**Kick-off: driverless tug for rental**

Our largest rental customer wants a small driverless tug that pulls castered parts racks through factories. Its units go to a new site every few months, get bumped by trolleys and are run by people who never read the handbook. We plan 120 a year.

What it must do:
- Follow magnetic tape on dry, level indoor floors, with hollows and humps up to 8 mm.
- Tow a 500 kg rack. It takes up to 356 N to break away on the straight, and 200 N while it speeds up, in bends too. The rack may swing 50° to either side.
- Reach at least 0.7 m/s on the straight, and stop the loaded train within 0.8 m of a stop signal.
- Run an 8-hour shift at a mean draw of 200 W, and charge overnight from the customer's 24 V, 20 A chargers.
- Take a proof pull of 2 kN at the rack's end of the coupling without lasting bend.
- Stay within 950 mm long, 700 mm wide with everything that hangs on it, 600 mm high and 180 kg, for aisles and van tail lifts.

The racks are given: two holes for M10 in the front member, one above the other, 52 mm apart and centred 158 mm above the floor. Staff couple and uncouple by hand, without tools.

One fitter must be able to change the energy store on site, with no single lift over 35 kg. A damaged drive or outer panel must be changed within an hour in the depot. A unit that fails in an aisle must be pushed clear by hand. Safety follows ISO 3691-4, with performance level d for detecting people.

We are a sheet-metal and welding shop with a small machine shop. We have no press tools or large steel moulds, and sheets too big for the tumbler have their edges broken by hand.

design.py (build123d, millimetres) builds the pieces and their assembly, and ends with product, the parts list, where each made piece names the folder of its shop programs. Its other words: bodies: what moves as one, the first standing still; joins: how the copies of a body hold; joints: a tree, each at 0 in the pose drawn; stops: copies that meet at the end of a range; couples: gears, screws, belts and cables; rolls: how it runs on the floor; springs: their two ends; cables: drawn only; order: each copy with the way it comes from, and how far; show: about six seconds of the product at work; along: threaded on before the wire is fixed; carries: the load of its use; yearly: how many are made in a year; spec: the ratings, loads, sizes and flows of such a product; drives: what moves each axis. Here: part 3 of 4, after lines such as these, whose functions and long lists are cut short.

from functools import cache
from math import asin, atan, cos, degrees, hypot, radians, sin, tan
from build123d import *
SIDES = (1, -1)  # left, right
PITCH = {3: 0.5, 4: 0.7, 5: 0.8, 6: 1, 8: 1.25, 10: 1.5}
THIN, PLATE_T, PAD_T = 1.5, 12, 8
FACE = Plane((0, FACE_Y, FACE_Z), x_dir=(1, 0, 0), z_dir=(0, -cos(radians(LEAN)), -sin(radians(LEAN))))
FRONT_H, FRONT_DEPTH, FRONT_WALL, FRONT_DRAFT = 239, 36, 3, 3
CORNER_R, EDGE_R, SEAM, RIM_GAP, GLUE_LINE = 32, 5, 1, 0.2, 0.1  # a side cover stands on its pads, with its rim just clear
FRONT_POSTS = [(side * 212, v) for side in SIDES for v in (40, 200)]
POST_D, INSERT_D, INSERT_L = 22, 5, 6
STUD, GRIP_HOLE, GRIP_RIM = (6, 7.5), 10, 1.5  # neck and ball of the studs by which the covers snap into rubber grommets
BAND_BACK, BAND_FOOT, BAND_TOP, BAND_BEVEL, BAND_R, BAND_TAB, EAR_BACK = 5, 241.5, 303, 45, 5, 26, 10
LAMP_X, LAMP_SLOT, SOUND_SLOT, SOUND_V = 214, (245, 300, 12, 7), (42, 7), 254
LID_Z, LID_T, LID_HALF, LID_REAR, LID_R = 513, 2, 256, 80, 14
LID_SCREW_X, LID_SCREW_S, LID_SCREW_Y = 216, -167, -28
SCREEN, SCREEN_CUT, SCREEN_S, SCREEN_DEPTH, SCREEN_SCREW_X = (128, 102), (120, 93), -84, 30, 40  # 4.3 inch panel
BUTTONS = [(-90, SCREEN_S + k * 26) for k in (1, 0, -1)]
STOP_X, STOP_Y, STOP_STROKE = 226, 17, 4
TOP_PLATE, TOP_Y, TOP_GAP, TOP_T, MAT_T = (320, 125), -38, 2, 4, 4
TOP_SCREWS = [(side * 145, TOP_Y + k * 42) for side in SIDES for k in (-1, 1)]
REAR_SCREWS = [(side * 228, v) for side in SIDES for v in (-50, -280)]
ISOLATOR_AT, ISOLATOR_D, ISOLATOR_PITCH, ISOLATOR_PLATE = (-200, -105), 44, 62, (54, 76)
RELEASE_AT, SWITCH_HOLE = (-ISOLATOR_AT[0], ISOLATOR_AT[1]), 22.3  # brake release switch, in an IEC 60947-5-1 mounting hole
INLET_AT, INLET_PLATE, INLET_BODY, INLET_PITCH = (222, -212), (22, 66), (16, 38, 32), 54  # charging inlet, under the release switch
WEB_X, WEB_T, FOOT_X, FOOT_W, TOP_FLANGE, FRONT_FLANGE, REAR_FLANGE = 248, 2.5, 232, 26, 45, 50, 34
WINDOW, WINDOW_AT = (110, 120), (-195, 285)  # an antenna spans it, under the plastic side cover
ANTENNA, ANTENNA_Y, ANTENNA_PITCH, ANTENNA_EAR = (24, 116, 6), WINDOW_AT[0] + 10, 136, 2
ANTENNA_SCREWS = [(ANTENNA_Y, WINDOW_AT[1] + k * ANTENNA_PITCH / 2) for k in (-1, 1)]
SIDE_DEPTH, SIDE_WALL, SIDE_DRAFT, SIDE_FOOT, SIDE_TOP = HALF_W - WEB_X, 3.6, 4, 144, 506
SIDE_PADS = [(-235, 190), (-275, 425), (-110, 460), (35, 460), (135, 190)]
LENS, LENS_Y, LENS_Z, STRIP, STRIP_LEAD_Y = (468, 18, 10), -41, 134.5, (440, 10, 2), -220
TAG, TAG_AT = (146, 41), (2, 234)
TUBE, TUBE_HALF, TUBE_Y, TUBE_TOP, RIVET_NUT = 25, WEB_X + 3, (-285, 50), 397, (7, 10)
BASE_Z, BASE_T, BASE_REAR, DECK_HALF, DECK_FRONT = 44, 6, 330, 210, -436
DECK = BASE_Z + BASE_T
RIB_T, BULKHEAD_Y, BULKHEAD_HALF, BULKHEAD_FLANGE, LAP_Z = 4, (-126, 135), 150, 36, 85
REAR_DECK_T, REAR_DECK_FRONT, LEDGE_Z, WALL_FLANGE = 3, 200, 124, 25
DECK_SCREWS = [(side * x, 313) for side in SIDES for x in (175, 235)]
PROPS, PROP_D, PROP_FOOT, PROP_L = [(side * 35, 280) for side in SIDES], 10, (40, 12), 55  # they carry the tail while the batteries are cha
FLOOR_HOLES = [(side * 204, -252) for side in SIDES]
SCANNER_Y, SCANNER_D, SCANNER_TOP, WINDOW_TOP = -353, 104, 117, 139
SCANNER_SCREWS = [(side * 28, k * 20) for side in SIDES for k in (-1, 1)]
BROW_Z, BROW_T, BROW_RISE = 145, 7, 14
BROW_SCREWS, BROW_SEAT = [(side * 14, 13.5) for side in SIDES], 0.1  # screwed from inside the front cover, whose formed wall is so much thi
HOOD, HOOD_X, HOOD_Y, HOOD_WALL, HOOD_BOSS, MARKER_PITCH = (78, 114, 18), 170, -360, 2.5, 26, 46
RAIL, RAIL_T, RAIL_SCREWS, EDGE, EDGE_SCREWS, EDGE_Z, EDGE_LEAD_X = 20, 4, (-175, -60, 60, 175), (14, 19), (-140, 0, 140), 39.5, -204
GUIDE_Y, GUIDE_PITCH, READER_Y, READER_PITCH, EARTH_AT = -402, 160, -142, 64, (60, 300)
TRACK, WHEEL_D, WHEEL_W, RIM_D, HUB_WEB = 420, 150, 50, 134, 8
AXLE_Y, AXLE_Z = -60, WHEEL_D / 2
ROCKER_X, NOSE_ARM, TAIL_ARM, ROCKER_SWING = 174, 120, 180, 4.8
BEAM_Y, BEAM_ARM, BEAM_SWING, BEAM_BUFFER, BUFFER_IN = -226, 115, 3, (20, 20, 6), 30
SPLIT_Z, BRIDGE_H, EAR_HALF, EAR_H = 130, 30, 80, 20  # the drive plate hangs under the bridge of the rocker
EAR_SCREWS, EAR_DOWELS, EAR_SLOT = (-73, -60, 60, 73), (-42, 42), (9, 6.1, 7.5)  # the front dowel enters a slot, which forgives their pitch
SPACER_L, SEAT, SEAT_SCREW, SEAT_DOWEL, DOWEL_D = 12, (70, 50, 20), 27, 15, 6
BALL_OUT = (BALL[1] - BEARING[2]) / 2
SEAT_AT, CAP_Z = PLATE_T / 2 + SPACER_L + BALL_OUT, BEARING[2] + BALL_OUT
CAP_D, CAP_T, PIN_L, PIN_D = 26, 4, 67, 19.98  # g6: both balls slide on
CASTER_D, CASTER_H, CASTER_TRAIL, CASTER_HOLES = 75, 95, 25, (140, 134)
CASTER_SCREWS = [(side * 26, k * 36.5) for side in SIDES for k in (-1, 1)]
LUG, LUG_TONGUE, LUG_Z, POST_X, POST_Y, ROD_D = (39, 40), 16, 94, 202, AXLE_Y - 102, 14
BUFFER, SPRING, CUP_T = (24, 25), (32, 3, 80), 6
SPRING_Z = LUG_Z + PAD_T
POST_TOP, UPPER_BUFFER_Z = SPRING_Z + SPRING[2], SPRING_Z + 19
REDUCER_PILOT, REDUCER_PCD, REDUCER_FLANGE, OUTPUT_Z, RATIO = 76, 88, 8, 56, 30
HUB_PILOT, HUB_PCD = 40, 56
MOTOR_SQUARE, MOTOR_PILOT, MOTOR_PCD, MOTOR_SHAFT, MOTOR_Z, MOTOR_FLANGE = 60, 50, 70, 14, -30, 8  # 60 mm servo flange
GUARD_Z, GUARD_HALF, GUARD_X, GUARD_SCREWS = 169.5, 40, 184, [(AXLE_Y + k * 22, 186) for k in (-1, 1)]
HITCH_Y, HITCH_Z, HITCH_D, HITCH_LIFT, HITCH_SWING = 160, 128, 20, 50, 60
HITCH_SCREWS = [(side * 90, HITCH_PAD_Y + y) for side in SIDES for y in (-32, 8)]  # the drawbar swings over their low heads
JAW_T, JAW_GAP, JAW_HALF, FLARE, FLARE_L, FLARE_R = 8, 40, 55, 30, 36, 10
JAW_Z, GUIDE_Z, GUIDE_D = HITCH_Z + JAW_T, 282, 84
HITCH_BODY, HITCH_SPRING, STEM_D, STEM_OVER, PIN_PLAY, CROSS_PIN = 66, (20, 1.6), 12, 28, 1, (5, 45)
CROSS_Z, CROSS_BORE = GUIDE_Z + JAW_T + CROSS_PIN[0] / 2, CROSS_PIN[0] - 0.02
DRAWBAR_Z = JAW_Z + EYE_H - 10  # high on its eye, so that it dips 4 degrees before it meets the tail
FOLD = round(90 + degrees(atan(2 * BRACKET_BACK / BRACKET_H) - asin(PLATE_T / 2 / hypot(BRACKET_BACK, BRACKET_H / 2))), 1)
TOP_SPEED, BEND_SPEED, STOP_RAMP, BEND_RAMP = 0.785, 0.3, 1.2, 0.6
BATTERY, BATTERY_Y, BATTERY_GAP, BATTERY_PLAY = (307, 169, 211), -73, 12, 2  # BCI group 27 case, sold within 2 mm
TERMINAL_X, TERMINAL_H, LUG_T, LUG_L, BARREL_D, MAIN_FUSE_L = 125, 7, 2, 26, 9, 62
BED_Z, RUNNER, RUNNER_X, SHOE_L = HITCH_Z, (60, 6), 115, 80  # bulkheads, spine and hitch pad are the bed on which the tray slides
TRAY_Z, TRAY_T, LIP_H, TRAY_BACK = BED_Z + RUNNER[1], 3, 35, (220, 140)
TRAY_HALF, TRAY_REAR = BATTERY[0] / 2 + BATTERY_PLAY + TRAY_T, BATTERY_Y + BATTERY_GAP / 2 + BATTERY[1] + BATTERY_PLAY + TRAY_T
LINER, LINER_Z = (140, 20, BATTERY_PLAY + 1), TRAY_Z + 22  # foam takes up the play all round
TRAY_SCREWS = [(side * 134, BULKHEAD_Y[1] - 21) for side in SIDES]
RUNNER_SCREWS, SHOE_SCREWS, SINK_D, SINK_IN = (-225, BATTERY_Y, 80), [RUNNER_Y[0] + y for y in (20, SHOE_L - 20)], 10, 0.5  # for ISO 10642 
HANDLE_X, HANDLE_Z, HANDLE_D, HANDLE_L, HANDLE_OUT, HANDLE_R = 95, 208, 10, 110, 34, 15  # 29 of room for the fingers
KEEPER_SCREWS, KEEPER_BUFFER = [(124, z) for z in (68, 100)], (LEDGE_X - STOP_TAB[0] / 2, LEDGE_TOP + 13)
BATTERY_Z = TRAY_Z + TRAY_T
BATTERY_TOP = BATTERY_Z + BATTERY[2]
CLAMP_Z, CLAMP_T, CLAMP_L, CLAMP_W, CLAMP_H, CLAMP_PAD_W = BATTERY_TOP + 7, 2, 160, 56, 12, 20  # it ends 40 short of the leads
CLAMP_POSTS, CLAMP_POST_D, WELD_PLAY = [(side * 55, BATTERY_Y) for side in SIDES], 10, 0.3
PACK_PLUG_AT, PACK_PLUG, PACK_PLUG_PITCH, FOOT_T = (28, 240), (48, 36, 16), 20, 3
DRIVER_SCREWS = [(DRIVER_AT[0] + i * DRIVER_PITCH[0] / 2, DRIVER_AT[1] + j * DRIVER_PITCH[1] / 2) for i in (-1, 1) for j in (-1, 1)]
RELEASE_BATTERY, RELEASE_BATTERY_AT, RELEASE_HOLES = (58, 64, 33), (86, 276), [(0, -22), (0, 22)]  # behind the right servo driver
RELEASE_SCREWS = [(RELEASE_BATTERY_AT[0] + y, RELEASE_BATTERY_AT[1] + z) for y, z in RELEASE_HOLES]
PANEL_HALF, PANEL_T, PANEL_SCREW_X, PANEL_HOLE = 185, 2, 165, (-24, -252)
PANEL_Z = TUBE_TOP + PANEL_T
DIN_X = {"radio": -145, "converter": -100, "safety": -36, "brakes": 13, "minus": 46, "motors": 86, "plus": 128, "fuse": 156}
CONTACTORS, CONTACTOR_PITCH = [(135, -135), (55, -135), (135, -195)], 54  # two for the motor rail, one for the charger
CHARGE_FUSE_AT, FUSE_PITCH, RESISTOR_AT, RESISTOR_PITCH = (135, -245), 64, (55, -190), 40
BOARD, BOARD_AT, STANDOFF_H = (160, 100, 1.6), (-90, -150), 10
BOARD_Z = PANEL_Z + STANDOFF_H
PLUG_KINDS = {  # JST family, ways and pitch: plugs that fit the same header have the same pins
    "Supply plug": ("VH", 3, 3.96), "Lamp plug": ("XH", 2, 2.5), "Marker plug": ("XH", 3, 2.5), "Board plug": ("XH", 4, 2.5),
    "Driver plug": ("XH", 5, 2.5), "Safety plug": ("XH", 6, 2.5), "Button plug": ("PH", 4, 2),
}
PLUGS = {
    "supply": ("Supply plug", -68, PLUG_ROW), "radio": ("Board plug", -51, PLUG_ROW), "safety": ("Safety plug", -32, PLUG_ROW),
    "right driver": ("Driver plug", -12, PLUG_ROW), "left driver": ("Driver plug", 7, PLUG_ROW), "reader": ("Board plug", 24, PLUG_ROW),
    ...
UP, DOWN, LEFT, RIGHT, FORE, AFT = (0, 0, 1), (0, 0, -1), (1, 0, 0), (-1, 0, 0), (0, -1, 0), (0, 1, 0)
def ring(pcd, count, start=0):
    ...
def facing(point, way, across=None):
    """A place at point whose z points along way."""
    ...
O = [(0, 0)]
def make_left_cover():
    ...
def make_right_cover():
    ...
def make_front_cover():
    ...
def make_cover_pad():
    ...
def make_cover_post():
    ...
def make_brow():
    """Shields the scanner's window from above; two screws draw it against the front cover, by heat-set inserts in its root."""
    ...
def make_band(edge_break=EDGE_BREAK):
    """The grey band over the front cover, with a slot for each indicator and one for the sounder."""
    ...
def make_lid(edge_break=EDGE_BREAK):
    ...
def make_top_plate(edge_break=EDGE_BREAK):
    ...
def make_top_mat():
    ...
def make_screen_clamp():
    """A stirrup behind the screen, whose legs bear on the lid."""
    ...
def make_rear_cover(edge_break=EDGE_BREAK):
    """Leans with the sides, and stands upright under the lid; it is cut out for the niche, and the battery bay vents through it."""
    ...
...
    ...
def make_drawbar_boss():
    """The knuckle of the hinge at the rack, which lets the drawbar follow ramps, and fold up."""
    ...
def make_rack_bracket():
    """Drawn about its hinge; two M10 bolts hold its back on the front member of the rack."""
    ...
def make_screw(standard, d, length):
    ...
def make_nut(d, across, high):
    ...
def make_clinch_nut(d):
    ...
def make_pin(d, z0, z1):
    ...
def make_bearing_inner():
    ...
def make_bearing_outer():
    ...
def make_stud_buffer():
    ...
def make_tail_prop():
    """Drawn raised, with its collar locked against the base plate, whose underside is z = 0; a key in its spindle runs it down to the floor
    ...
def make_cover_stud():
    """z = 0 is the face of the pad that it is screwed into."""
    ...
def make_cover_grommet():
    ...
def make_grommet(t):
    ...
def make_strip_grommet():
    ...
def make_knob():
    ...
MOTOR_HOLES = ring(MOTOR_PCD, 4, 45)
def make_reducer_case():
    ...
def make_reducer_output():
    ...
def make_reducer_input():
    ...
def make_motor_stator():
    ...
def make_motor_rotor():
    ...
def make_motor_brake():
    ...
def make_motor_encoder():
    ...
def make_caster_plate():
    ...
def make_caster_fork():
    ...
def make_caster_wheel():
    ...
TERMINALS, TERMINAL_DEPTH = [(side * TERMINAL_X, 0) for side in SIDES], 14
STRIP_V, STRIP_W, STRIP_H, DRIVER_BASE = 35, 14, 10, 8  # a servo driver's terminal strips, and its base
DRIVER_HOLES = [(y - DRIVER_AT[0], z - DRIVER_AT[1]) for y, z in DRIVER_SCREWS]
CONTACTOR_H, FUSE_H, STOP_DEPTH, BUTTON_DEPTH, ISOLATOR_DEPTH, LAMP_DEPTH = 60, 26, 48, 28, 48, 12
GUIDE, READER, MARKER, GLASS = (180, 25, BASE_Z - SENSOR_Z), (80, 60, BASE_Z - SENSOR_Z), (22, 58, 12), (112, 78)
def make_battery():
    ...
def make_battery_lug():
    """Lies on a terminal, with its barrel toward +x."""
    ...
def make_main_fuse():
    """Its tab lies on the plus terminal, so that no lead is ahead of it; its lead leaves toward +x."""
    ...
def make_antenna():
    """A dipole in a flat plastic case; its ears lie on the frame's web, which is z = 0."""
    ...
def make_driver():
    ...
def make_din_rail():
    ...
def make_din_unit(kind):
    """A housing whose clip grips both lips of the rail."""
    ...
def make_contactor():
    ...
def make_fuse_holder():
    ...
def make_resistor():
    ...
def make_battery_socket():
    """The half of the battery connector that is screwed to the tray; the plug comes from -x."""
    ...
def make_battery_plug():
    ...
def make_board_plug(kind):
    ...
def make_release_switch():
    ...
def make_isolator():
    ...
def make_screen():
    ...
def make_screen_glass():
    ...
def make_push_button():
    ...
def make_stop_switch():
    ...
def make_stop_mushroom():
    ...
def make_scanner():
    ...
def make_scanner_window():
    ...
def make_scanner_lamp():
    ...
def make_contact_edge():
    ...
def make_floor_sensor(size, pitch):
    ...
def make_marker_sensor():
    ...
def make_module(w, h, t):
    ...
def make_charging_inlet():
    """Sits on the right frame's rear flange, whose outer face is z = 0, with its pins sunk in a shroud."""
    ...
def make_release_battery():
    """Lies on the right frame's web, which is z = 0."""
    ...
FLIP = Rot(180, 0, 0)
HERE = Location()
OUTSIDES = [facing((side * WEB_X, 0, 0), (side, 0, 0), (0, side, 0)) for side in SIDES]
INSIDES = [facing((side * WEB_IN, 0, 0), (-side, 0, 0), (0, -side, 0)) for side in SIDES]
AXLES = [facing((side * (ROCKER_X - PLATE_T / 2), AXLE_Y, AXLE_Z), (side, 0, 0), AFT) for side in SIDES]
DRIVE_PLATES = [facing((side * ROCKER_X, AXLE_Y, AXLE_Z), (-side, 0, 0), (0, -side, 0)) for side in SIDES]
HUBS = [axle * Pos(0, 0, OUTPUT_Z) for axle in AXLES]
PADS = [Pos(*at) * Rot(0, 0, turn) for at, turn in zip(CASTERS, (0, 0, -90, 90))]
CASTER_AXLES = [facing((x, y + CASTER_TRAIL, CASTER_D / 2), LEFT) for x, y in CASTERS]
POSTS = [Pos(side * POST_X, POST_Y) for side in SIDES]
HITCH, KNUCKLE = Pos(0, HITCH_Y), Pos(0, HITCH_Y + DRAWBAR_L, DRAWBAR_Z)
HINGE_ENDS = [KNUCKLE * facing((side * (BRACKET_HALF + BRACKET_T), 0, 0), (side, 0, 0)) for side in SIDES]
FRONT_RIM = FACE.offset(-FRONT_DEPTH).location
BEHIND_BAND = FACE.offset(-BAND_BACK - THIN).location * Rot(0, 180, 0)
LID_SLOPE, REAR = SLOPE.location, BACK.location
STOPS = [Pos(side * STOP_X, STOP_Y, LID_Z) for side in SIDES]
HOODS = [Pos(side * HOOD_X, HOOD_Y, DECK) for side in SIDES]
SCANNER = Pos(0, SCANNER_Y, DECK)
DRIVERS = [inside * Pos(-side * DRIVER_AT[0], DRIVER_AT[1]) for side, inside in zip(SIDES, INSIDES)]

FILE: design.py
COVER_PADS = [outside * Pos(side * y, z, GRIP_RIM) for side, outside in zip(SIDES, OUTSIDES) for y, z in SIDE_PADS]
COVER_POSTS = [FRONT_RIM * Pos(*at, GRIP_RIM) for at in FRONT_POSTS]
HOOD_BOSSES = [hood * Pos(side * HOOD_BOSS, 0) for hood in HOODS for side in SIDES]
BROW_INSERTS = [FACE.location * Pos(*at, BROW_SEAT) for at in BROW_SCREWS]
ISOLATOR, RELEASE, INLET = [REAR * Pos(*at, -THIN) for at in (ISOLATOR_AT, RELEASE_AT, INLET_AT)]
FLANGE_NUTS = FRAME_CLINCHES + [REAR * Pos(*at, -THIN - WEB_T) * FLIP for at in ISOLATOR_SCREWS]
FLANGE_NUTS += [facing((-n.position.X, n.position.Y, n.position.Z), Plane(n).z_dir) for n in FRAME_CLINCHES]
FLANGE_NUTS += [REAR * Pos(*at, -THIN - WEB_T) * FLIP for at in INLET_SCREWS]
PANEL_FIXINGS = RAIL_FIXINGS + UNIT_SCREWS
BATTERIES = [Pos(0, BATTERY_Y + k * (BATTERY[1] + BATTERY_GAP) / 2, BATTERY_Z) * Rot(0, 0, turn) for k, turn in ((-1, 180), (1, 0))]
POLES = [  # plus on the rear battery and minus on the front one, both on the left; the link on the right
    Pos(side * TERMINAL_X, BATTERIES[battery].position.Y, BATTERY_TOP + TERMINAL_H) * Rot(0, 0, turn) for battery, side, turn in ((1, 1, -90), (0, 1, 45), (0, -1, 90), (1, -1, -90))
]
HANDLES = [facing((side * HANDLE_X, TRAY_REAR, HANDLE_Z), AFT, UP) for side in SIDES]
KEEPERS = [facing((0, BULKHEAD_Y[1] + PAD_T / 2, 0), (0, -side, 0), (side, 0, 0)) for side in SIDES]
KEEPER_BUFFERS = [facing((side * KEEPER_BUFFER[0], BULKHEAD_Y[1], KEEPER_BUFFER[1]), FORE) for side in SIDES]
ANTENNAS = [outside * Pos(side * ANTENNA_Y, WINDOW_AT[1]) for side, outside in zip(SIDES, OUTSIDES)]
LINERS = [facing((side * (TRAY_HALF - TRAY_T), battery.position.Y, LINER_Z), (-side, 0, 0), AFT) for side in SIDES for battery in BATTERIES]
LINERS += [facing((0, BATTERY_Y + k * (TRAY_REAR - TRAY_T - BATTERY_Y), LINER_Z), (0, -k, 0), LEFT) for k in (-1, 1)]
BOARD_PLUGS = {name: Pos(BOARD_AT[0] + x, BOARD_AT[1] + y, BOARD_Z + BOARD[2]) for name, (_, x, y) in PLUGS.items()}


def above(points, z):
    return [Pos(x, y, z) for x, y in points]


def below(points, z):
    return [Pos(x, y, z) * FLIP for x, y in points]


def on_webs(points, thickness):
    """Places on a piece of that thickness that lies against the inner face of both side frames."""
    return [inside * Pos(-side * y, z, thickness) for side, inside in zip(SIDES, INSIDES) for y, z in points]


def off_webs(points):
    """Places on the outer face of both side frames, under the covers."""
    return [outside * Pos(side * y, z) for side, outside in zip(SIDES, OUTSIDES) for y, z in points]

SCREWS = {  # standard, thread, length, places; all screws of the running gear and the hitch, and its knob, are set with thread locker
    "Seat screw": ("ISO4762", 8, 16, [foot * Pos(side * SEAT_SCREW, 0, BASE_T) for foot in SEAT_FEET for side in SIDES]),
    "Pivot screw": ("ISO4762", 8, 16, [seat * Pos(0, 0, CAP_Z + CAP_T) for seat in SEATS]),
    "Post screw": ("ISO4762", 8, 16, below(plan(POSTS), BASE_Z) + above(plan(POSTS), POST_TOP + CUP_T)),
    "Caster screw": ("ISO4762", 8, 12, [Pos(*at) * p for at in CASTERS[:2] for p in below(CASTER_SCREWS, CASTER_H - 4)] + [pad * p for pad in PADS[2:] for p in below(CASTER_SCREWS, CASTER_H - 4)]),
    "Reducer screw": ("ISO4762", 5, 16, [axle * p for axle in AXLES for p in below(ring(REDUCER_PCD, 6), -REDUCER_FLANGE / 2)]),
    "Motor screw": ("ISO4762", 5, 16, [axle * p for axle in AXLES for p in below(MOTOR_HOLES, MOTOR_Z - MOTOR_FLANGE)]),
    "Drive screw": ("ISO4762", 6, 30, below([(side * ROCKER_X, AXLE_Y + y) for side in SIDES for y in EAR_SCREWS], SPLIT_Z - EAR_H)),
    "Wheel screw": ("ISO4762", 6, 16, [hub * p for hub in HUBS for p in above(ring(HUB_PCD, 6), HUB_WEB)]),
    "Scanner screw": ("ISO4762", 5, 16, [SCANNER * p for p in below(SCANNER_SCREWS, -BASE_T)]),
    "Bumper screw": ("ISO4762", 4, 10, below([(x, DECK_FRONT - RAIL_T + RAIL - 8) for x in RAIL_SCREWS], BASE_Z)),
    "Edge screw": ("ISO7380", 4, 10, [facing((x, DECK_FRONT, EDGE_Z), AFT) for x in EDGE_SCREWS]),
    "Sensor screw": ("ISO4762", 4, 16, below([(side * pitch / 2, y) for pitch, y in ((GUIDE_PITCH, GUIDE_Y), (READER_PITCH, READER_Y)) for side in SIDES], BASE_Z - GUIDE[2] + 6)),
    "Marker screw": ("ISO4762", 4, 12, [hood * p for hood in HOODS for p in below([(0, k * MARKER_PITCH / 2) for k in (-1, 1)], -BASE_T)]),
    "Hood screw": ("ISO4762", 4, 12, below(plan(HOOD_BOSSES), BASE_Z)),
    "Brow screw": ("ISO4762", 4, 8, [FACE.location * p for p in below(BROW_SCREWS, -FRONT_WALL)]),
    "Earth screw": ("ISO4762", 5, 6, below([EARTH_AT], BASE_Z)),
    "Tray screw": ("ISO4762", 6, 20, above(TRAY_SCREWS, BATTERY_Z)),
    "Runner screw": ("ISO10642", 4, 8, below(RUNNER_FIXINGS, BED_Z + SINK_IN)),
    "Keeper screw": ("ISO4762", 6, 16, [facing((x, BULKHEAD_Y[1] + PAD_T, z), AFT) for x, z in KEEPER_FIXINGS]),
    "Clamp screw": ("ISO4762", 5, 12, above(CLAMP_POSTS, CLAMP_Z + CLAMP_T)),
    "Terminal screw": ("ISO4762", 8, 12, above(plan(POLES), BATTERY_TOP + TERMINAL_H + LUG_T)),
    "Antenna screw": ("ISO4762", 4, 6, [place * Pos(0, 0, ANTENNA_EAR) for place in off_webs(ANTENNA_SCREWS)]),
    "Pack screw": ("ISO4762", 4, 6, [screw * Pos(0, 0, FOOT_T) for screw in PACK_SCREWS]),
    "Frame screw": ("ISO4762", 6, 12, below(FRAME_SCREWS, BASE_Z)),
    "Band screw": ("ISO4762", 4, 6, off_webs(BAND_FIXINGS)),
    "Guard screw": ("ISO4762", 4, 6, off_webs(GUARD_SCREWS)),
    "Driver screw": ("ISO4762", 4, 10, off_webs(DRIVER_SCREWS)),
    "Release screw": ("ISO4762", 4, 10, [OUTSIDES[1] * Pos(-y, z) for y, z in RELEASE_SCREWS]),
    "Rail screw": ("ISO4762", 4, 6, above(RAIL_FIXINGS, PANEL_Z + 1)),
    "Unit screw": ("ISO4762", 4, 8, above(UNIT_SCREWS, PANEL_Z + FOOT_T)),
    "Board screw": ("ISO4762", 3, 6, above(STANDOFFS, BOARD_Z + BOARD[2])),
    "Panel screw": ("ISO7380", 5, 12, above(PANEL_SCREWS, PANEL_Z)),
    "Deck screw": ("ISO7380", 4, 8, above(DECK_SCREWS, LEDGE_Z + REAR_DECK_T)),
    "Hitch screw": ("ISO7380", 10, 20, above(HITCH_SCREWS, JAW_Z)),
    "Hinge screw": ("ISO4762", 12, 100, HINGE_ENDS[:1]),
    "Isolator screw": ("ISO7380", 4, 8, [REAR * Pos(*at, 4 - THIN) for at in ISOLATOR_SCREWS]),
    "Inlet screw": ("ISO7380", 4, 8, [REAR * Pos(*at, 4 - THIN) for at in INLET_SCREWS]),
    "Rear screw": ("ISO7380", 4, 6, [REAR * Pos(*at) for at in REAR_SCREWS]),
    "Top screw": ("ISO4762", 4, 8, below(TOP_SCREWS, LID_Z - LID_T)),
    "Screen screw": ("ISO4762", 4, 8, [LID_SLOPE * p for p in below([(side * SCREEN_SCREW_X, SCREEN_S) for side in SIDES], -SCREEN_DEPTH - THIN)]),
    "Lid screw": ("ISO7380", 4, 8, [LID_SLOPE * Pos(side * LID_SCREW_X, LID_SCREW_S) for side in SIDES] + above([(side * LID_SCREW_X, LID_SCREW_Y) for side in SIDES], LID_Z)),
}
DOWELS = [dowel * Pos(0, 0, -8) for dowel in SEAT_DOWELS] + above([(side * ROCKER_X, AXLE_Y + y) for side in SIDES for y in EAR_DOWELS], SPLIT_Z - 8)


def copies(places, piece):
    return [place * piece for place in places]


def screws(name):
    *size, places = SCREWS[name]
    return copies(places, make_screw(*size))


def plugs(kind):
    return copies([place for name, place in BOARD_PLUGS.items() if PLUGS[name][0] == kind], make_board_plug(kind))


if __name__ == "__main__":
    assembly = Compound(children=[
        HERE * make_base_plate(),  # Base plate-1
        HERE * make_spine(),  # Spine-1
        *copies([Pos(0, y) for y in BULKHEAD_Y], make_bulkhead()),  # Bulkhead
        HERE * make_rear_wall(),  # Rear wall-1
        HERE * make_hitch_pad(),  # Hitch pad-1
        HERE * make_skirt(),  # Skirt-1
        HERE * make_rear_deck(),  # Rear deck-1
        *copies(PIVOTS[:2], make_rocker()),  # Rocker
        *copies(DRIVE_PLATES, make_drive_plate()),  # Drive plate
        PIVOTS[2] * make_front_beam(),  # Front beam-1
        *copies([pad * Pos(0, 0, CASTER_H) for pad in PADS], make_caster_pad()),  # Caster pad
        *copies([post * Pos(0, 0, LUG_Z) * Rot(0, 0, turn) for post, turn in zip(POSTS, (0, 180))], make_spring_lug()),  # Spring lug
        *copies(PIVOTS, make_pivot_pin()),  # Pivot pin
        *copies([seat * Pos(0, 0, -BALL_OUT - SPACER_L) for seat in SEATS], make_pivot_spacer()),  # Pivot spacer
        *copies([seat * Pos(0, 0, CAP_Z) for seat in SEATS], make_pivot_cap()),  # Pivot cap
        *copies(SEATS, make_bearing_seat()),  # Bearing seat
        *copies(SEATS, make_bearing_inner()),  # Bearing inner
        *copies(SEATS, make_bearing_outer()),  # Bearing outer
        *copies(DOWELS, make_pin(DOWEL_D, 0, 14)),  # Dowel
        *copies([post * Pos(0, 0, DECK) for post in POSTS], make_spring_post()),  # Spring post
        *copies([post * Pos(0, 0, POST_TOP) for post in POSTS], make_spring_cup()),  # Spring cup
        *copies([post * Pos(0, 0, SPRING_Z) for post in POSTS], make_rocker_spring()),  # Rocker spring
        *copies([post * Pos(0, 0, z) for z in (DECK, UPPER_BUFFER_Z) for post in POSTS], tube_part(BUFFER[0], ROD_D - 0.5, 0, BUFFER[1])),  # Rocker buffer
        *copies([pad * Pos(0, -BUFFER_IN, PAD_TOP) for pad in PADS[2:]], make_stud_buffer()),  # Beam buffer
        *copies(AXLES, make_reducer_case()),  # Reducer case
        *copies(AXLES, make_reducer_input()),  # Reducer input
        *copies(AXLES, make_reducer_output()),  # Reducer output
        *copies(AXLES, make_motor_stator()),  # Motor stator
        *copies(AXLES, make_motor_rotor()),  # Motor rotor
        *copies(AXLES, make_motor_brake()),  # Motor brake
        *copies(AXLES, make_motor_encoder()),  # Motor encoder
        *copies(HUBS, make_wheel_hub()),  # Wheel hub
        *copies(HUBS, make_wheel_tread()),  # Wheel tread
        *copies(PADS, make_caster_plate()),  # Caster plate
        *copies(above(CASTERS, 0), make_caster_fork()),  # Caster fork
        *copies(CASTER_AXLES, make_caster_wheel()),  # Caster wheel
        HITCH * Pos(0, 0, HITCH_Z) * make_clevis_foot(),  # Clevis foot-1
        HITCH * Pos(0, 0, JAW_Z) * VEE_TURN * make_clevis_back(),  # Clevis back-1
        HITCH * Pos(0, 0, JAW_Z + JAW_GAP) * make_clevis_jaw(),  # Clevis jaw-1
        HITCH * Pos(0, 0, GUIDE_Z) * make_clevis_guide(),  # Clevis guide-1
        HITCH * Pos(0, 0, HITCH_Z) * make_hitch_pin(),  # Hitch pin-1
        HITCH * Pos(0, 0, HITCH_Z + HITCH_BODY) * make_hitch_spring(),  # Hitch spring-1
        facing((0, HITCH_Y - STEM_D / 2, CROSS_Z), AFT) * make_pin(CROSS_PIN[0], 0, CROSS_PIN[1]),  # Cross pin-1
        HITCH * Pos(0, 0, GUIDE_Z + JAW_T + STEM_OVER) * make_knob(),  # Hitch knob-1
        HITCH * Pos(0, 0, DRAWBAR_Z - PLATE_T / 2) * make_drawbar(),  # Drawbar-1
        HITCH * Pos(0, 0, JAW_Z) * make_drawbar_eye(),  # Drawbar eye-1
        KNUCKLE * Rot(0, 90, 0) * make_drawbar_boss(),  # Drawbar boss-1
        KNUCKLE * make_rack_bracket(),  # Rack bracket-1
        HINGE_ENDS[1] * make_nut(12, 18, 14.4),  # Lock nut-1
        Pos(0, DECK_FRONT - RAIL_T, DECK + RAIL_T) * Rot(0, 180, 0) * make_bumper_rail(),  # Bumper rail-1
        Pos(0, DECK_FRONT - RAIL_T, EDGE_Z) * make_contact_edge(),  # Contact edge-1
        SCANNER * make_scanner(),  # Scanner-1
        SCANNER * make_scanner_window(),  # Scanner window-1
        SCANNER * make_scanner_lamp(),  # Scanner lamp-1
        *copies(HOODS, make_sensor_hood()),  # Sensor hood
        *copies(HOODS, make_marker_sensor()),  # Marker sensor
        Pos(0, GUIDE_Y, BASE_Z) * make_floor_sensor(GUIDE, GUIDE_PITCH),  # Guide sensor-1
        Pos(0, READER_Y, BASE_Z) * make_floor_sensor(READER, READER_PITCH),  # Tag reader-1
        HERE * make_battery_tray(),  # Battery tray-1
        *copies(HANDLES, make_tray_handle()),  # Tray handle
        *copies(above(CLAMP_POSTS, TRAY_Z), make_clamp_post()),  # Clamp post
        *copies([Pos(side * RUNNER_X, 0, BED_Z) for side in SIDES], make_tray_runner()),  # Tray runner
        Pos(0, 0, BED_Z) * make_tray_shoe(),  # Tray shoe-1
        *copies(KEEPERS, make_drawer_keeper()),  # Drawer keeper
        *copies(KEEPER_BUFFERS, make_stud_buffer()),  # Drawer buffer
        *copies([facing((x, BULKHEAD_Y[1] - RIB_T, z), FORE) for x, z in KEEPER_FIXINGS], make_clinch_nut(6)),  # Keeper nut
        *copies(above(PROPS, BASE_Z), make_tail_prop()),  # Tail prop
        *copies(LINERS, make_module(*LINER)),  # Tray liner
        *copies(BATTERIES, make_battery()),  # Battery
        facing((0, BATTERY_Y - BATTERY_GAP / 2, BATTERY_TOP - 12), AFT, LEFT) * make_module(80, 20, BATTERY_GAP),  # Battery spacer-1
        Pos(0, BATTERY_Y, CLAMP_Z) * make_battery_clamp(),  # Battery clamp-1
        *copies([Pos(0, BATTERY_Y + k * (CLAMP_W - CLAMP_PAD_W) / 2, BATTERY_TOP) for k in (-1, 1)], make_module(CLAMP_L, CLAMP_PAD_W, CLAMP_Z - BATTERY_TOP)),  # Clamp pad
        POLES[0] * make_main_fuse(),  # Main fuse-1
        *copies(POLES[1:], make_battery_lug()),  # Battery lug
        PACK_SOCKET * make_battery_socket(),  # Battery socket-1
        PACK_SOCKET * make_battery_plug(),  # Battery plug-1
        *copies(below(TRAY_SCREWS, BED_Z - RIB_T), make_clinch_nut(6)),  # Tray nut
        *copies(above(FLOOR_HOLES, BASE_Z), make_grommet(BASE_T)),  # Floor grommet
        Pos(*PANEL_HOLE, TUBE_TOP) * make_grommet(PANEL_T),  # Panel grommet-1
        *copies(on_webs([(STRIP_LEAD_Y, LENS_Z)], 0), make_strip_grommet()),  # Strip grommet
        HERE * make_left_frame(),  # Left frame-1
        HERE * make_right_frame(),  # Right frame-1
        *copies([Pos(0, y, TUBE_TOP - TUBE / 2) for y in TUBE_Y], make_cross_tube()),  # Cross tube
        *copies(above(PANEL_SCREWS, TUBE_TOP), tube_part(RIVET_NUT[0], 5, -RIVET_NUT[1], 0)),  # Rivet nut
        *copies(FLANGE_NUTS, make_clinch_nut(4)),  # Flange nut
        *copies(above(FRAME_SCREWS, DECK + WEB_T), make_clinch_nut(6)),  # Frame nut
        *copies(COVER_PADS + COVER_POSTS, make_cover_grommet()),  # Cover grommet
        *copies([Pos(0, AXLE_Y) * Rot(0, 0, turn) for turn in (0, 180)], make_wheel_guard()),  # Wheel guard
        *copies(on_webs(GUARD_SCREWS, THIN), make_clinch_nut(4)),  # Guard nut
        *copies(DRIVERS, make_driver()),  # Servo driver
        *copies(ANTENNAS, make_antenna()),  # Antenna
        HERE * make_control_panel(),  # Control panel-1
        *copies(below(PANEL_FIXINGS, TUBE_TOP), make_clinch_nut(4)),  # Panel nut
        *copies(above(STANDOFFS, TUBE_TOP), tube_part(4.2, 3, 0, PANEL_T + STANDOFF_H)),  # Standoff
        Pos(*BOARD_AT, BOARD_Z) * make_control_board(),  # Control board-1
        *plugs("Supply plug"),  # Supply plug
        *plugs("Lamp plug"),  # Lamp plug
        *plugs("Marker plug"),  # Marker plug
        *plugs("Board plug"),  # Board plug
        *plugs("Driver plug"),  # Driver plug
        *plugs("Safety plug"),  # Safety plug
        *plugs("Button plug"),  # Button plug
        Pos(0, 0, PANEL_Z) * make_din_rail(),  # DIN rail-1
        Pos(DIN_X["radio"], 0, PANEL_Z) * make_din_unit("radio"),  # Radio-1
        Pos(DIN_X["converter"], 0, PANEL_Z) * make_din_unit("converter"),  # Converter-1
        Pos(DIN_X["safety"], 0, PANEL_Z) * make_din_unit("safety"),  # Safety controller-1
        Pos(DIN_X["brakes"], 0, PANEL_Z) * make_din_unit("brakes"),  # Brake relay-1
        *copies([Pos(DIN_X[bus], 0, PANEL_Z) for bus in ("minus", "motors", "plus")], make_din_unit("block")),  # Distribution block
        Pos(DIN_X["fuse"], 0, PANEL_Z) * make_din_unit("fuse"),  # Control fuse-1
        *copies(above(CONTACTORS, PANEL_Z), make_contactor()),  # Contactor
        Pos(*RESISTOR_AT, PANEL_Z) * make_resistor(),  # Precharge resistor-1
        Pos(*CHARGE_FUSE_AT, PANEL_Z) * make_fuse_holder(),  # Charge fuse-1
        OUTSIDES[0] * Pos(0, 0, RIM_GAP) * make_left_cover(),  # Left cover-1
        OUTSIDES[1] * Pos(0, 0, RIM_GAP) * make_right_cover(),  # Right cover-1
        FRONT_RIM * make_front_cover(),  # Front cover-1
        Pos(0, SCANNER_Y, BROW_Z) * make_brow(),  # Brow-1
        *copies(COVER_PADS, make_cover_pad()),  # Cover pad
        *copies(COVER_POSTS, make_cover_post()),  # Cover post
        *copies([boss * FLIP for boss in COVER_PADS + COVER_POSTS + HOOD_BOSSES + BROW_INSERTS], tube_part(INSERT_D, 4, -INSERT_L, 0)),  # Insert
        *copies(COVER_PADS + COVER_POSTS, make_cover_stud()),  # Cover stud
        OUTSIDES[1] * Pos(-TAG_AT[0], TAG_AT[1], RIM_GAP + SIDE_DEPTH + GLUE_LINE) * make_side_plate(),  # Side plate-1
        *copies([outside * Pos(side * LENS_Y, LENS_Z) for side, outside in zip(SIDES, OUTSIDES)], make_light_lens()),  # Light lens
        *copies([outside * Pos(side * LENS_Y, LENS_Z) for side, outside in zip(SIDES, OUTSIDES)], make_module(*STRIP)),  # Light strip
        FACE.offset(-BAND_BACK).location * make_band(),  # Band-1
        *copies(on_webs(BAND_FIXINGS, THIN), make_clinch_nut(4)),  # Band nut
        *copies([BEHIND_BAND * Pos(-side * LAMP_X, sum(LAMP_SLOT[:2]) / 2) for side in SIDES], make_module(22, 61, LAMP_DEPTH)),  # Indicator
        BEHIND_BAND * Pos(0, SOUND_V + 3) * make_module(70, 28, LAMP_DEPTH),  # Sounder-1
        REAR * make_rear_cover(),  # Rear cover-1
        HERE * make_hitch_niche(),  # Hitch niche-1
        ISOLATOR * make_isolator(),  # Isolator-1
        RELEASE * make_release_switch(),  # Release switch-1
        HERE * make_lid(),  # Lid-1
        Pos(0, 0, LID_Z + TOP_GAP) * make_top_plate(),  # Top plate-1
        Pos(0, 0, LID_Z + TOP_GAP + TOP_T) * make_top_mat(),  # Top mat-1
        *copies(above(TOP_SCREWS, LID_Z), tube_part(10, 4.3, 0, TOP_GAP)),  # Top spacer
        LID_SLOPE * Pos(0, SCREEN_S) * make_screen(),  # Screen-1
        LID_SLOPE * Pos(0, SCREEN_S) * make_screen_glass(),  # Screen glass-1
        LID_SLOPE * Pos(0, SCREEN_S, -SCREEN_DEPTH - THIN) * make_screen_clamp(),  # Screen clamp-1
        *copies([LID_SLOPE * p for p in above(BUTTONS, 0)], make_push_button()),  # Push button
        *copies([LID_SLOPE * p for p in below(BUTTONS, -LID_T)], make_nut(16, 19, 3)),  # Button nut
        *copies(STOPS, make_stop_switch()),  # Stop switch
        *copies(STOPS, make_stop_mushroom()),  # Stop mushroom
        *copies([*below(plan(STOPS), LID_Z - LID_T), RELEASE * Pos(0, 0, -WEB_T) * FLIP], make_nut(22, 27, 5)),  # Stop nut
        INLET * make_charging_inlet(),  # Charging inlet-1
        INSIDES[1] * Pos(*RELEASE_BATTERY_AT) * make_release_battery(),  # Release battery-1
        *screws("Seat screw"),  # Seat screw
        *screws("Pivot screw"),  # Pivot screw
        *screws("Post screw"),  # Post screw
        *screws("Caster screw"),  # Caster screw
        *screws("Reducer screw"),  # Reducer screw
        *screws("Motor screw"),  # Motor screw
        *screws("Drive screw"),  # Drive screw
        *screws("Wheel screw"),  # Wheel screw
        *screws("Scanner screw"),  # Scanner screw
        *screws("Bumper screw"),  # Bumper screw
        *screws("Edge screw"),  # Edge screw
        *screws("Sensor screw"),  # Sensor screw
        *screws("Marker screw"),  # Marker screw
        *screws("Hood screw"),  # Hood screw
        *screws("Brow screw"),  # Brow screw
        *screws("Earth screw"),  # Earth screw
        *screws("Tray screw"),  # Tray screw
        *screws("Runner screw"),  # Runner screw
        *screws("Keeper screw"),  # Keeper screw
        *screws("Clamp screw"),  # Clamp screw
        *screws("Terminal screw"),  # Terminal screw
        *screws("Antenna screw"),  # Antenna screw
        *screws("Pack screw"),  # Pack screw
        *screws("Frame screw"),  # Frame screw
        *screws("Band screw"),  # Band screw
        *screws("Guard screw"),  # Guard screw
        *screws("Driver screw"),  # Driver screw
        *screws("Release screw"),  # Release screw
        *screws("Rail screw"),  # Rail screw
        *screws("Unit screw"),  # Unit screw
        *screws("Board screw"),  # Board screw

        *screws("Panel screw"),  # Panel screw
        *screws("Deck screw"),  # Deck screw
        *screws("Hitch screw"),  # Hitch screw
        *screws("Hinge screw"),  # Hinge screw
        *screws("Isolator screw"),  # Isolator screw
        *screws("Inlet screw"),  # Inlet screw
        *screws("Rear screw"),  # Rear screw
        *screws("Top screw"),  # Top screw
        *screws("Screen screw"),  # Screen screw
        *screws("Lid screw"),  # Lid screw
    ])


# ---------------------------------------------------------------- the product

CREAM, GREY, DARK, ZINC = "#ebe1d2 paint", "#6c6e6e paint", "#4a4f50 paint", "zinc steel"
S235, DC01 = "mild steel S235", "steel DC01"
MADE = {
    "Base plate": (S235, DARK), "Spine": (S235, DARK), "Bulkhead": (S235, DARK), "Rear wall": (S235, DARK), "Hitch pad": (S235, DARK),
    "Skirt": (S235, DARK), "Rear deck": (S235, DARK), "Bumper rail": (S235, ZINC), "Sensor hood": ("PA12", DARK),
    "Rocker": (S235, DARK), "Drive plate": (S235, "blackened steel"), "Front beam": (S235, DARK), "Caster pad": (S235, DARK), "Spring lug": (S235, DARK),
    "Pivot pin": ("steel C45", "blackened steel"), "Pivot spacer": (S235, ZINC), "Pivot cap": (S235, ZINC), "Bearing seat": (S235, "blackened steel"),
    "Spring post": ("steel C45", ZINC), "Spring cup": ("aluminium 6061-T6", "aluminium"), "Rocker spring": ("spring steel", "blackened steel"),
    "Wheel hub": (S235, "blackened steel"), "Wheel tread": ("TPU", "#26282a plastic"),  # moulded on the primed hub
    "Clevis foot": (S235, ZINC), "Clevis back": (S235, ZINC), "Clevis jaw": (S235, ZINC), "Clevis guide": (S235, ZINC),
    "Hitch pin": ("alloy steel 42CrMo4", "blackened steel"), "Hitch spring": ("stainless steel 304", "stainless steel"),
    "Drawbar": (S235, ZINC), "Drawbar eye": (S235, ZINC), "Drawbar boss": (S235, ZINC), "Rack bracket": (S235, ZINC),
    "Battery tray": (S235, DARK), "Battery clamp": (S235, DARK), "Wheel guard": (DC01, DARK),
    "Left frame": (S235, "black paint"), "Right frame": (S235, "black paint"), "Cross tube": (S235, "black paint"),
    "Control panel": ("galvanised steel DX51D", ZINC), "Control board": ("FR4", "green plastic"), "Screen clamp": ("galvanised steel DX51D", ZINC),
    "Left cover": ("ABS", CREAM), "Right cover": ("ABS", CREAM), "Front cover": ("ABS", CREAM), "Brow": ("PA12", CREAM),
    "Cover pad": ("ABS", "white plastic"), "Cover post": ("ABS", "white plastic"), "Side plate": ("aluminium 5052-H32", "#c4b3a2 paint"),
    "Light lens": ("acrylic", "#12287c plastic"), "Band": (DC01, GREY), "Rear cover": (DC01, CREAM), "Lid": (DC01, CREAM),
    "Top plate": (S235, CREAM), "Top mat": ("rubber EPDM", "black rubber"), "Hitch niche": (DC01, CREAM), "Drawer keeper": (S235, ZINC),
    "Tray handle": (S235, DARK), "Clamp post": (S235, DARK), "Tray runner": ("acetal (POM)", "black plastic"), "Tray shoe": ("acetal (POM)", "black plastic"),
}


def bought(name, material, finish, grams, threads=()):
    return {"bought": name, "material": material, "finish": finish, "grams": grams, "threads": list(threads)}


def thread(d, start, end, male=False, pitch=None):
    return {"male": male, "d": d, "pitch": pitch or PITCH[d], "from": list(start), "to": list(end)}


def tapped(d, points, z0, z1):
    return [thread(d, (x, y, z0), (x, y, z1)) for x, y in points]


MOTOR = "brushless servo motor 24 V 200 W 0.64 N m 3000 rpm, 60 mm flange, with 0.6 N m power-off brake 24 V 7 W and 2500-line encoder"
REDUCER = "planetary reducer 30:1 with flange output, two output bearings and lip seal, 60 N m peak"
CASTER = "swivel caster 75 mm, polyurethane, sealed races, 80 kg"
LASER = "safety laser scanner 24 V 4 W, 3 m protective field"
PANEL = "touch screen 4.3 inch 24 V 5 W, RS-485"
STOP = "emergency stop button 22 mm, two break contacts 24 V 3 A"
PIVOT = "spherical plain bearing GE 20 C, 20 x 35 x 16, PTFE lined"
CONNECTOR = "two-pole battery connector 50 A"
BLACK = "black plastic"
BOUGHT = {
    "Dowel": {"bought": "ISO2338 6x14"}, "Cross pin": {"bought": "ISO2338 5x45"}, "Lock nut": {"bought": "ISO7040 M12"},
    "Insert": {"bought": "INSERT M4x6"}, "Standoff": {"bought": "STANDOFF M3x12"},
    **{name: {"bought": "CLINCH M4"} for name in ("Flange nut", "Band nut", "Guard nut", "Panel nut")},
    **{name: {"bought": "CLINCH M6"} for name in ("Tray nut", "Keeper nut", "Frame nut")},
    **{name: {"bought": f"{standard} M{d}x{length}"} for name, (standard, d, length, _) in SCREWS.items()},
    "Lid screw": {"bought": "ISO7380 M4x8", "finish": CREAM},
    "Bearing inner": bought(PIVOT, "steel", "steel", 30),
    "Bearing outer": bought(PIVOT, "steel", "steel", 35),
    "Cover stud": bought("ball stud 7.5 mm with M4 thread", "steel", ZINC, 3, [thread(4, (0, 0, 0), (0, 0, INSERT_L - 0.5), True)]),
    "Cover grommet": bought("ball stud grommet for a 10 mm hole in 2.5 mm sheet, 40 N pull-out", "rubber EPDM", "black rubber", 0.6),
    "Floor grommet": bought("grommet for a 20 mm hole in 6 mm plate", "rubber EPDM", "black rubber", 3),
    "Panel grommet": bought("grommet for a 20 mm hole in 2 mm sheet", "rubber EPDM", "black rubber", 2),
    "Strip grommet": bought("push-in grommet for an 8 mm hole", "rubber EPDM", "black rubber", 0.4),
    "Clamp pad": bought("self-adhesive foam strip 160 x 20 x 10", "foam", "black rubber", 4.5),  # all foam is drawn squeezed by a third
    "Battery spacer": bought("self-adhesive foam strip 80 x 20 x 18", "foam", "black rubber", 4),
    "Tray liner": bought("self-adhesive foam strip 140 x 20 x 4.5", "foam", "black rubber", 2),
    "Rivet nut": bought("flush rivet nut M5, knurled", "steel", ZINC, 2, tapped(5, O, 0, -RIVET_NUT[1])),  # drawn without the bulge that sets it
    "Rocker buffer": bought("hollow rubber buffer 24 x 13.5 x 25", "rubber NR", "black rubber", 9),
    **{name: bought("rubber buffer 20 x 20 with M6 stud", "rubber NR", "black rubber", 14, [thread(6, (0, 0, 0), (0, 0, -PAD_T), True)]) for name in ("Beam buffer", "Drawer buffer")},
    "Tail prop": bought("levelling foot 40 mm, M10 x 55, with a hexagon socket in its spindle, 5 kN", "steel", ZINC, 95, [thread(PROP_D, (0, 0, 0), (0, 0, PROP_L), True)]),
    "Reducer case": bought(REDUCER, "steel", "blackened steel", 1050, tapped(5, MOTOR_HOLES, MOTOR_Z, MOTOR_Z + 12)),
    "Reducer input": bought(REDUCER, "steel", "steel", 130),
    "Reducer output": bought(REDUCER, "steel", "steel", 900, tapped(6, ring(HUB_PCD, 6), OUTPUT_Z, OUTPUT_Z - 12)),
    "Motor stator": bought(MOTOR, "aluminium", "black paint", 720),
    "Motor rotor": bought(MOTOR, "steel", "steel", 300),
    "Motor brake": bought(MOTOR, "steel", "dark grey paint", 380),
    "Motor encoder": bought(MOTOR, "PA6", BLACK, 90),
    "Caster plate": bought(CASTER, "steel", ZINC, 330),
    "Caster fork": bought(CASTER, "steel", ZINC, 220),
    "Caster wheel": bought(CASTER, "polyurethane", "#3a3d40 plastic", 200),
    "Hitch knob": bought("mushroom knob 40 mm with M6 stud", "bakelite", BLACK, 35, [thread(6, (0, 0, 0), (0, 0, -12), True)]),
    "Contact edge": bought("safety contact edge 24 V, 420 long, on an aluminium carrier", "EPDM on aluminium", "black rubber", 190, [thread(4, (x, 0, 0), (x, -8, 0)) for x in EDGE_SCREWS]),
    "Scanner": bought(LASER, "aluminium", "#5d5e5a paint", 580, tapped(5, SCANNER_SCREWS, 0, 13)),
    "Scanner window": bought(LASER, "PC", BLACK, 90),
    "Scanner lamp": bought(LASER, "PC", "#f2d21c plastic", 2),
    "Marker sensor": bought("floor marker sensor 24 V 0.5 W, PNP, with two brass inserts", "PBT", BLACK, 25, tapped(4, [(0, k * MARKER_PITCH / 2) for k in (-1, 1)], 0, 8)),
    "Guide sensor": bought("magnetic guide sensor, 16 points, 24 V 1 W, RS-485", "aluminium", "black paint", 160),
    "Tag reader": bought("RFID floor tag reader 24 V 2 W, RS-485", "ABS", "grey plastic", 130),
    "Battery": bought("sealed deep-cycle lead-acid battery 12 V 105 Ah, BCI group 27, with M8 terminals", "ABS", "#2b2d30 plastic", 29000, tapped(8, TERMINALS, BATTERY[2] + TERMINAL_H, BATTERY[2] + TERMINAL_H - TERMINAL_DEPTH)),
    "Battery lug": bought("crimped ring terminal M8 for 10 mm2, insulated", "copper", "tin", 8),
    "Battery socket": bought(CONNECTOR, "PC", "red plastic", 45),
    "Battery plug": bought(CONNECTOR, "PC", "red plastic", 45),
    "Servo driver": bought(f"servo driver 24 V 15 A, 35 A peak, CAN, with logic supply, encoder output, two-channel STO and quick stop on ramps of {STOP_RAMP} and {BEND_RAMP} s", "aluminium", "#22262b paint", 520, tapped(4, DRIVER_HOLES, 0, DRIVER_BASE)),
    **{kind: bought(f"keyed header and plug JST {family}, {ways} ways", "PA6", "white plastic", 1) for kind, (family, ways, _) in PLUG_KINDS.items()},
    "DIN rail": bought("top-hat rail TS 35 x 7.5, 350 long", "steel", ZINC, 120),
    "Radio": bought("Wi-Fi serial client 24 V 3 W, two RP-SMA antenna sockets with diversity, with DIN rail clip", "ABS", "#3c4a5c plastic", 150),
    "Antenna": bought("flat Wi-Fi dipole antenna 2.4 and 5 GHz, 2 dBi, with coaxial lead and RP-SMA plug", "ABS", BLACK, 30),
    "Converter": bought("DC/DC converter 24 V to 24 V 60 W, short-circuit proof, cuts off under 21 V, with DIN rail clip", "PC", "light grey plastic", 220),
    "Safety controller": bought(f"safety controller 24 V 5 W, PL d, 20 inputs with reset and feedback, safe speed of {BEND_SPEED} m/s from two encoders, 8 safe outputs of 2 A with delay, 4 signal outputs, with DIN rail clip", "PC", "yellow plastic", 320),
    "Brake relay": bought("safety relay 24 V 2 W, two force-guided channels of 6 A and a feedback contact, with DIN rail clip", "PC", "yellow plastic", 150),
    "Distribution block": bought("distribution block 125 A with DIN rail clip", "PA6", "grey plastic", 130),
    "Contactor": bought("DC contactor 24 V 80 A with mirror contact, coil 24 V 6 W with suppressor", "PA6", BLACK, 190),
    "Precharge resistor": bought("aluminium-clad resistor 22 ohm 25 W", "aluminium", "aluminium", 15),
    "Main fuse": bought("MIDI fuse 40 A in a holder for a battery terminal M8", "PA6", BLACK, 55),
    "Charge fuse": bought("MIDI fuse 30 A in its holder", "PA6", BLACK, 55),
    "Control fuse": bought("fuse terminal with DIN rail clip and 5 A blade fuse", "PA6", "grey plastic", 25),
    "Isolator": bought("battery isolator switch 24 V 100 A", "PA6", "red plastic", 150),
    "Release switch": bought("key switch 22 mm, one make and one break contact 24 V 3 A", "PA6", BLACK, 45, [thread(22, (0, 0, 0), (0, 0, -14), True, 1.5)]),
    "Light strip": bought("blue LED strip 24 V 2 W, self-adhesive", "PC", "white plastic", 12),
    "Indicator": bought("LED indicator lamp 24 V 1 W with smoked lens", "PC", BLACK, 18),
    "Sounder": bought("warning sounder 24 V 2 W", "ABS", BLACK, 30),
    "Top spacer": bought("spacer 10 x 4.3 x 2", "steel", "blackened steel", 1),
    "Screen": bought(PANEL, "ABS", "#3a383c plastic", 270, tapped(4, [(side * SCREEN_SCREW_X, 0) for side in SIDES], -SCREEN_DEPTH, 8 - SCREEN_DEPTH)),
    "Screen glass": bought(PANEL, "glass", "#7a7484 plastic", 12),
    "Push button": bought("flat push button 16 mm, 24 V 2 A", "stainless steel", "stainless steel", 14, [thread(16, (0, 0, 0), (0, 0, -14), True, 1)]),
    "Button nut": bought("ring nut M16 x 1", "brass", "nickel", 3, [thread(16, (0, 0, 0), (0, 0, 3), False, 1)]),
    "Stop switch": bought(STOP, "PA6", "#d9d2c4 plastic", 30, [thread(22, (0, 0, 0), (0, 0, -14), True, 1.5)]),
    "Stop mushroom": bought(STOP, "PA6", "#e02a2a plastic", 8),
    "Stop nut": bought("ring nut M22 x 1.5", "PA6", BLACK, 2, [thread(22, (0, 0, 0), (0, 0, 5), False, 1.5)]),
    "Charging inlet": bought("shrouded two-pole charging inlet 50 A with two pilot contacts, for panel mounting", "PC", "#cfcdc8 plastic", 45),
    "Release battery": bought("nickel-metal hydride battery 24 V 0.3 Ah in its case, with fuse, charger for a 24 V supply and diode against discharge into it", "ABS", BLACK, 220, tapped(4, RELEASE_HOLES, 0, 8)),
}


def some(name, first=1, last=None):
    return [f"{name}-{k}" for k in range(first, (last or first) + 1)]


def each(k, *names):
    return [f"{name}-{k}" for name in names]


def share(name, k, count):
    """The k-th set of count copies."""
    return some(name, (k - 1) * count + 1, k * count)


def pivot_parts(k):
    return [f"Pivot pin-{k}", *(c for name in ("Pivot spacer", "Bearing inner", "Pivot cap", "Pivot screw") for c in share(name, k, 2))]


HANDS = ("left", "right")
CORNERS = ("rear left", "rear right", "front left", "front right")
CARRIERS = ("left rocker", "right rocker", "beam", "beam")
ARMS = ("Rocker-1", "Rocker-2", "Front beam-1", "Front beam-1")

bodies = {
    "frame": [], "beam": ["Front beam-1", *some("Beam buffer", 1, 2), *pivot_parts(3)], "hitch pin": each(1, "Hitch pin", "Cross pin", "Hitch knob"),
    "drawbar": each(1, "Drawbar", "Drawbar eye", "Drawbar boss"), "rack bracket": each(1, "Rack bracket", "Hinge screw", "Lock nut"),
}
joints, stops, springs, couples, drives = [], [], [], [], []


def hinge(name, on_body, at, axis, **more):
    joints.append({"name": name, "type": "hinge", "on": on_body, "moves": name, "at": list(at), "axis": list(axis), **more})


hinge("beam", "frame", PIVOTS[2].position, AFT, range=[-BEAM_SWING, BEAM_SWING], holds_by="load")  # the floor moves it
stops += [{"joint": "beam", "at": -side * BEAM_SWING, "between": [f"Beam buffer-{k}", f"Tray runner-{k}"]} for k, side in enumerate(SIDES, 1)]
for k, (hand, side) in enumerate(zip(HANDS, SIDES), 1):
    rocker, wheel, rotor = f"{hand} rocker", f"{hand} wheel", f"{hand} rotor"
    bodies[rocker] = [*each(k, "Rocker", "Drive plate", "Spring lug", "Reducer case", "Motor stator", "Motor brake", "Motor encoder"), *pivot_parts(k)]
    bodies[rocker] += [*share("Reducer screw", k, 6), *share("Motor screw", k, 4), *share("Drive screw", k, 4), *share("Dowel", k + 3, 2)]
    bodies[wheel] = [*each(k, "Reducer output", "Wheel hub", "Wheel tread"), *share("Wheel screw", k, 6)]
    bodies[rotor] = each(k, "Motor rotor", "Reducer input")
    bodies[f"{hand} stop"] = each(k, "Stop mushroom")
    hinge(rocker, "frame", PIVOTS[k - 1].position, LEFT, range=[-ROCKER_SWING, ROCKER_SWING])
    hinge(wheel, rocker, (side * TRACK / 2, AXLE_Y, AXLE_Z), LEFT)
    hinge(rotor, rocker, AXLES[k - 1].position, LEFT)
    joints.append({"name": f"{hand} stop", "type": "slide", "on": "frame", "moves": f"{hand} stop", "at": list(STOPS[k - 1].position), "axis": DOWN, "range": [0, STOP_STROKE], "holds_by": each(k, "Stop switch", "Stop mushroom")})
    stops += [{"joint": rocker, "at": way * ROCKER_SWING, "between": [f"Spring lug-{k}", f"Rocker buffer-{n}"]} for way, n in ((1, k), (-1, k + 2))]
    springs.append({"copy": f"Rocker spring-{k}", "from": [rocker, [side * POST_X, POST_Y, SPRING_Z]], "to": ["frame", [side * POST_X, POST_Y, POST_TOP]]})
    couples.append({"follows": rotor, "drive": wheel, "ratio": RATIO, "between": each(k, "Reducer input", "Reducer output"), "unit": True})
    drives.append({"joint": wheel, "by": each(k, "Motor stator", "Motor rotor"), "rated": 16, "peak": 48, "speed": round(degrees(2000 * TOP_SPEED / WHEEL_D)), "brake": True})
for k, (corner, carrier, (x, y)) in enumerate(zip(CORNERS, CARRIERS, CASTERS), 1):
    bodies[carrier] += [*each(k, "Caster pad", "Caster plate"), *share("Caster screw", k, 4)]
    bodies[f"{corner} swivel"], bodies[f"{corner} caster"] = each(k, "Caster fork"), each(k, "Caster wheel")
    hinge(f"{corner} swivel", carrier, (x, y, CASTER_H - 13), UP)
    hinge(f"{corner} caster", f"{corner} swivel", CASTER_AXLES[k - 1].position, LEFT)
hinge("drawbar", "frame", (0, HITCH_Y, DRAWBAR_Z), UP, range=[-HITCH_SWING, HITCH_SWING], holds_by="load")
hinge("rack bracket", "drawbar", KNUCKLE.position, LEFT, range=[-FOLD, FOLD], holds_by="load")  # the rack carries it
stops += [{"joint": "rack bracket", "at": way * FOLD, "between": ["Rack bracket-1", "Drawbar-1"]} for way in (1, -1)]
joints.append({"name": "hitch pin", "type": "slide", "on": "frame", "moves": "hitch pin", "at": [0, HITCH_Y, JAW_Z + JAW_GAP], "axis": UP, "range": [0, HITCH_LIFT]})
stops += [{"joint": "drawbar", "at": side * HITCH_SWING, "between": ["Drawbar-1", "Clevis back-1"]} for side in SIDES]
stops += [{"joint": "hitch pin", "at": at, "between": [copy, "Clevis guide-1"]} for at, copy in ((0, "Cross pin-1"), (HITCH_LIFT, "Hitch pin-1"))]
springs.append({"copy": "Hitch spring-1", "from": ["hitch pin", [0, HITCH_Y, HITCH_Z + HITCH_BODY]], "to": ["frame", [0, HITCH_Y, GUIDE_Z]]})


def joined(kind, base, *others):
    return [[other, base, kind] for other in others]


def paired(kind, these, those):
    return [[a, b, kind] for a, b in zip(these, those)]


DIN_UNITS = ["Radio-1", "Converter-1", "Safety controller-1", "Brake relay-1", *some("Distribution block", 1, 3), "Control fuse-1"]
ALL_PLUGS = [copy for kind in PLUG_KINDS for copy in some(kind, 1, sum(plug[0] == kind for plug in PLUGS.values()))]
joins = [  # welds are MIG fillets; glue is solvent cement on ABS, and acrylic tape elsewhere
    *joined("weld", "Base plate-1", "Spine-1", "Bulkhead-1", "Bulkhead-2", "Rear wall-1", "Skirt-1"),
    *joined("weld", "Spine-1", "Bulkhead-1", "Bulkhead-2", "Rear wall-1", "Hitch pad-1"),
    *joined("weld", "Rear wall-1", "Hitch pad-1", "Skirt-1"),
    *paired("weld", some("Caster pad", 1, 4), ARMS), *paired("weld", some("Spring lug", 1, 2), ARMS),
    *joined("weld", "Clevis back-1", "Clevis foot-1", "Clevis jaw-1", "Clevis guide-1"), *joined("weld", "Drawbar-1", "Drawbar eye-1", "Drawbar boss-1"),
    *joined("weld", "Left frame-1", *some("Cross tube", 1, 2)), *joined("weld", "Right frame-1", *some("Cross tube", 1, 2)),
    *joined("weld", "Battery tray-1", *some("Tray handle", 1, 2), *some("Clamp post", 1, 2)), *joined("weld", "Rear cover-1", "Hitch niche-1"),  # the niche in TIG stitches
    *paired("press", some("Bearing outer", 1, 6), some("Bearing seat", 1, 6)),
    *paired("press", some("Dowel", 1, 10), some("Bearing seat", 1, 6) + 2 * ["Drive plate-1"] + 2 * ["Drive plate-2"]),
    *joined("press", "Hitch pin-1", "Cross pin-1"),
    *paired("press", some("Rocker buffer", 1, 4), some("Spring post", 1, 2) * 2),
    *paired("crimp", some("Rivet nut", 1, 4), some("Cross tube", 1, 2) * 2),
    *paired("overmould", some("Wheel tread", 1, 2), some("Wheel hub", 1, 2)),
    *joined("press", "Left frame-1", *some("Flange nut", 1, 6), *some("Frame nut", 1, 4), "Strip grommet-1"),
    *joined("press", "Right frame-1", *some("Flange nut", 7, 12), *some("Frame nut", 5, 8), "Strip grommet-2"),
    *joined("press", "Control panel-1", *some("Panel nut", 1, 12), *some("Standoff", 1, 6)),
    *joined("press", "Bulkhead-2", *some("Tray nut", 1, 2), *some("Keeper nut", 1, 4)),
    *joined("press", "Band-1", *some("Band nut", 1, 4)), *paired("press", some("Guard nut", 1, 4), 2 * ["Wheel guard-1"] + 2 * ["Wheel guard-2"]),
    *paired("snap", some("Cover stud", 1, 14), some("Cover grommet", 1, 14)),
    *paired("press", some("Insert", 1, 20), some("Cover pad", 1, 10) + some("Cover post", 1, 4) + 2 * ["Sensor hood-1"] + 2 * ["Sensor hood-2"] + 2 * ["Brow-1"]),  # melted in
    *joined("glue", "Left cover-1", *some("Cover pad", 1, 5)), *joined("glue", "Right cover-1", *some("Cover pad", 6, 10), "Side plate-1"),
    *joined("glue", "Front cover-1", *some("Cover post", 1, 4)), *joined("glue", "Top plate-1", "Top mat-1"),
    *joined("glue", "Left frame-1", "Light strip-1", "Light lens-1"), *joined("glue", "Right frame-1", "Light strip-2", "Light lens-2"),
    *joined("glue", "Band-1", "Indicator-1", "Indicator-2", "Sounder-1"), *joined("glue", "Battery clamp-1", *some("Clamp pad", 1, 2)),
    *joined("glue", "Battery-1", "Battery spacer-1"), *joined("glue", "Battery tray-1", *some("Tray liner", 1, 6)),
    *joined("clamp", "DIN rail-1", *DIN_UNITS), *joined("solder", "Control board-1", *ALL_PLUGS),  # the header is soldered, and its plug pulls off
]


def put(names, way=None, travel=40, **more):
    step = {"put": [names] if isinstance(names, str) else names, **more}
    return step if way is None else {**step, "from": list(way), "travel": travel}


def lower(names, way, travel, then=UP):
    """It comes into the open frame from above or below, and then moves across to its place."""
    return put(names, path=[list(Vector(way) * travel), list(Vector(then) * LID_Z)])


def drive(name, first=1, last=None, travel=None):
    """Screws go straight in along their own axes."""
    _, _, length, places = SCREWS[name]
    ways = {}
    for k in range(first, (last or len(places)) + 1):
        ways.setdefault(tuple(round(v, 6) for v in Plane(places[k - 1]).z_dir), []).append(f"{name}-{k}")
    return [put(names, way, travel or length + 2) for way, names in ways.items()]


def group(name, *steps):
    return {"group": name, "steps": list(steps)}


def pivot_steps(k):
    axis = Plane(PIVOTS[k - 1]).z_dir
    steps = [put(f"Pivot pin-{k}", axis, 70)]
    for n, way in ((2 * k - 1, axis), (2 * k, -axis)):
        steps += [put(f"Pivot spacer-{n}", way), put(f"@seat {n}", way), put(f"Pivot cap-{n}", way), *drive("Pivot screw", n, n)]
    return steps


def caster_steps(k):
    return [put(each(k, "Caster plate", "Caster fork", "Caster wheel"), DOWN), *drive("Caster screw", 4 * k - 3, 4 * k, travel=100)]


def flange_nuts(first, last, side):
    return [put(f"Flange nut-{n}", path=[list(Plane(FLANGE_NUTS[n - 1]).z_dir * 10), [-side * 150, 0, 0]]) for n in range(first, last + 1)]


order = [
    group("rear bulkhead", put("Bulkhead-2"), put(some("Tray nut", 1, 2), DOWN, 90), put(some("Keeper nut", 1, 4), FORE)),
    group("chassis",
          put("Base plate-1"), put("Spine-1", UP, 90), put("Bulkhead-1", UP, 100), put("@rear bulkhead", UP, 100), put("Rear wall-1", UP, 90),
          put("Hitch pad-1", UP), put("Skirt-1", FACE.y_dir, 140), put(some("Floor grommet", 1, 2), DOWN)),
]
for n, seat in enumerate(SEATS, 1):
    order.append(group(f"seat {n}", put(f"Bearing seat-{n}"), put(each(n, "Bearing outer", "Bearing inner"), -Plane(seat).z_dir), put(f"Dowel-{n}", DOWN)))
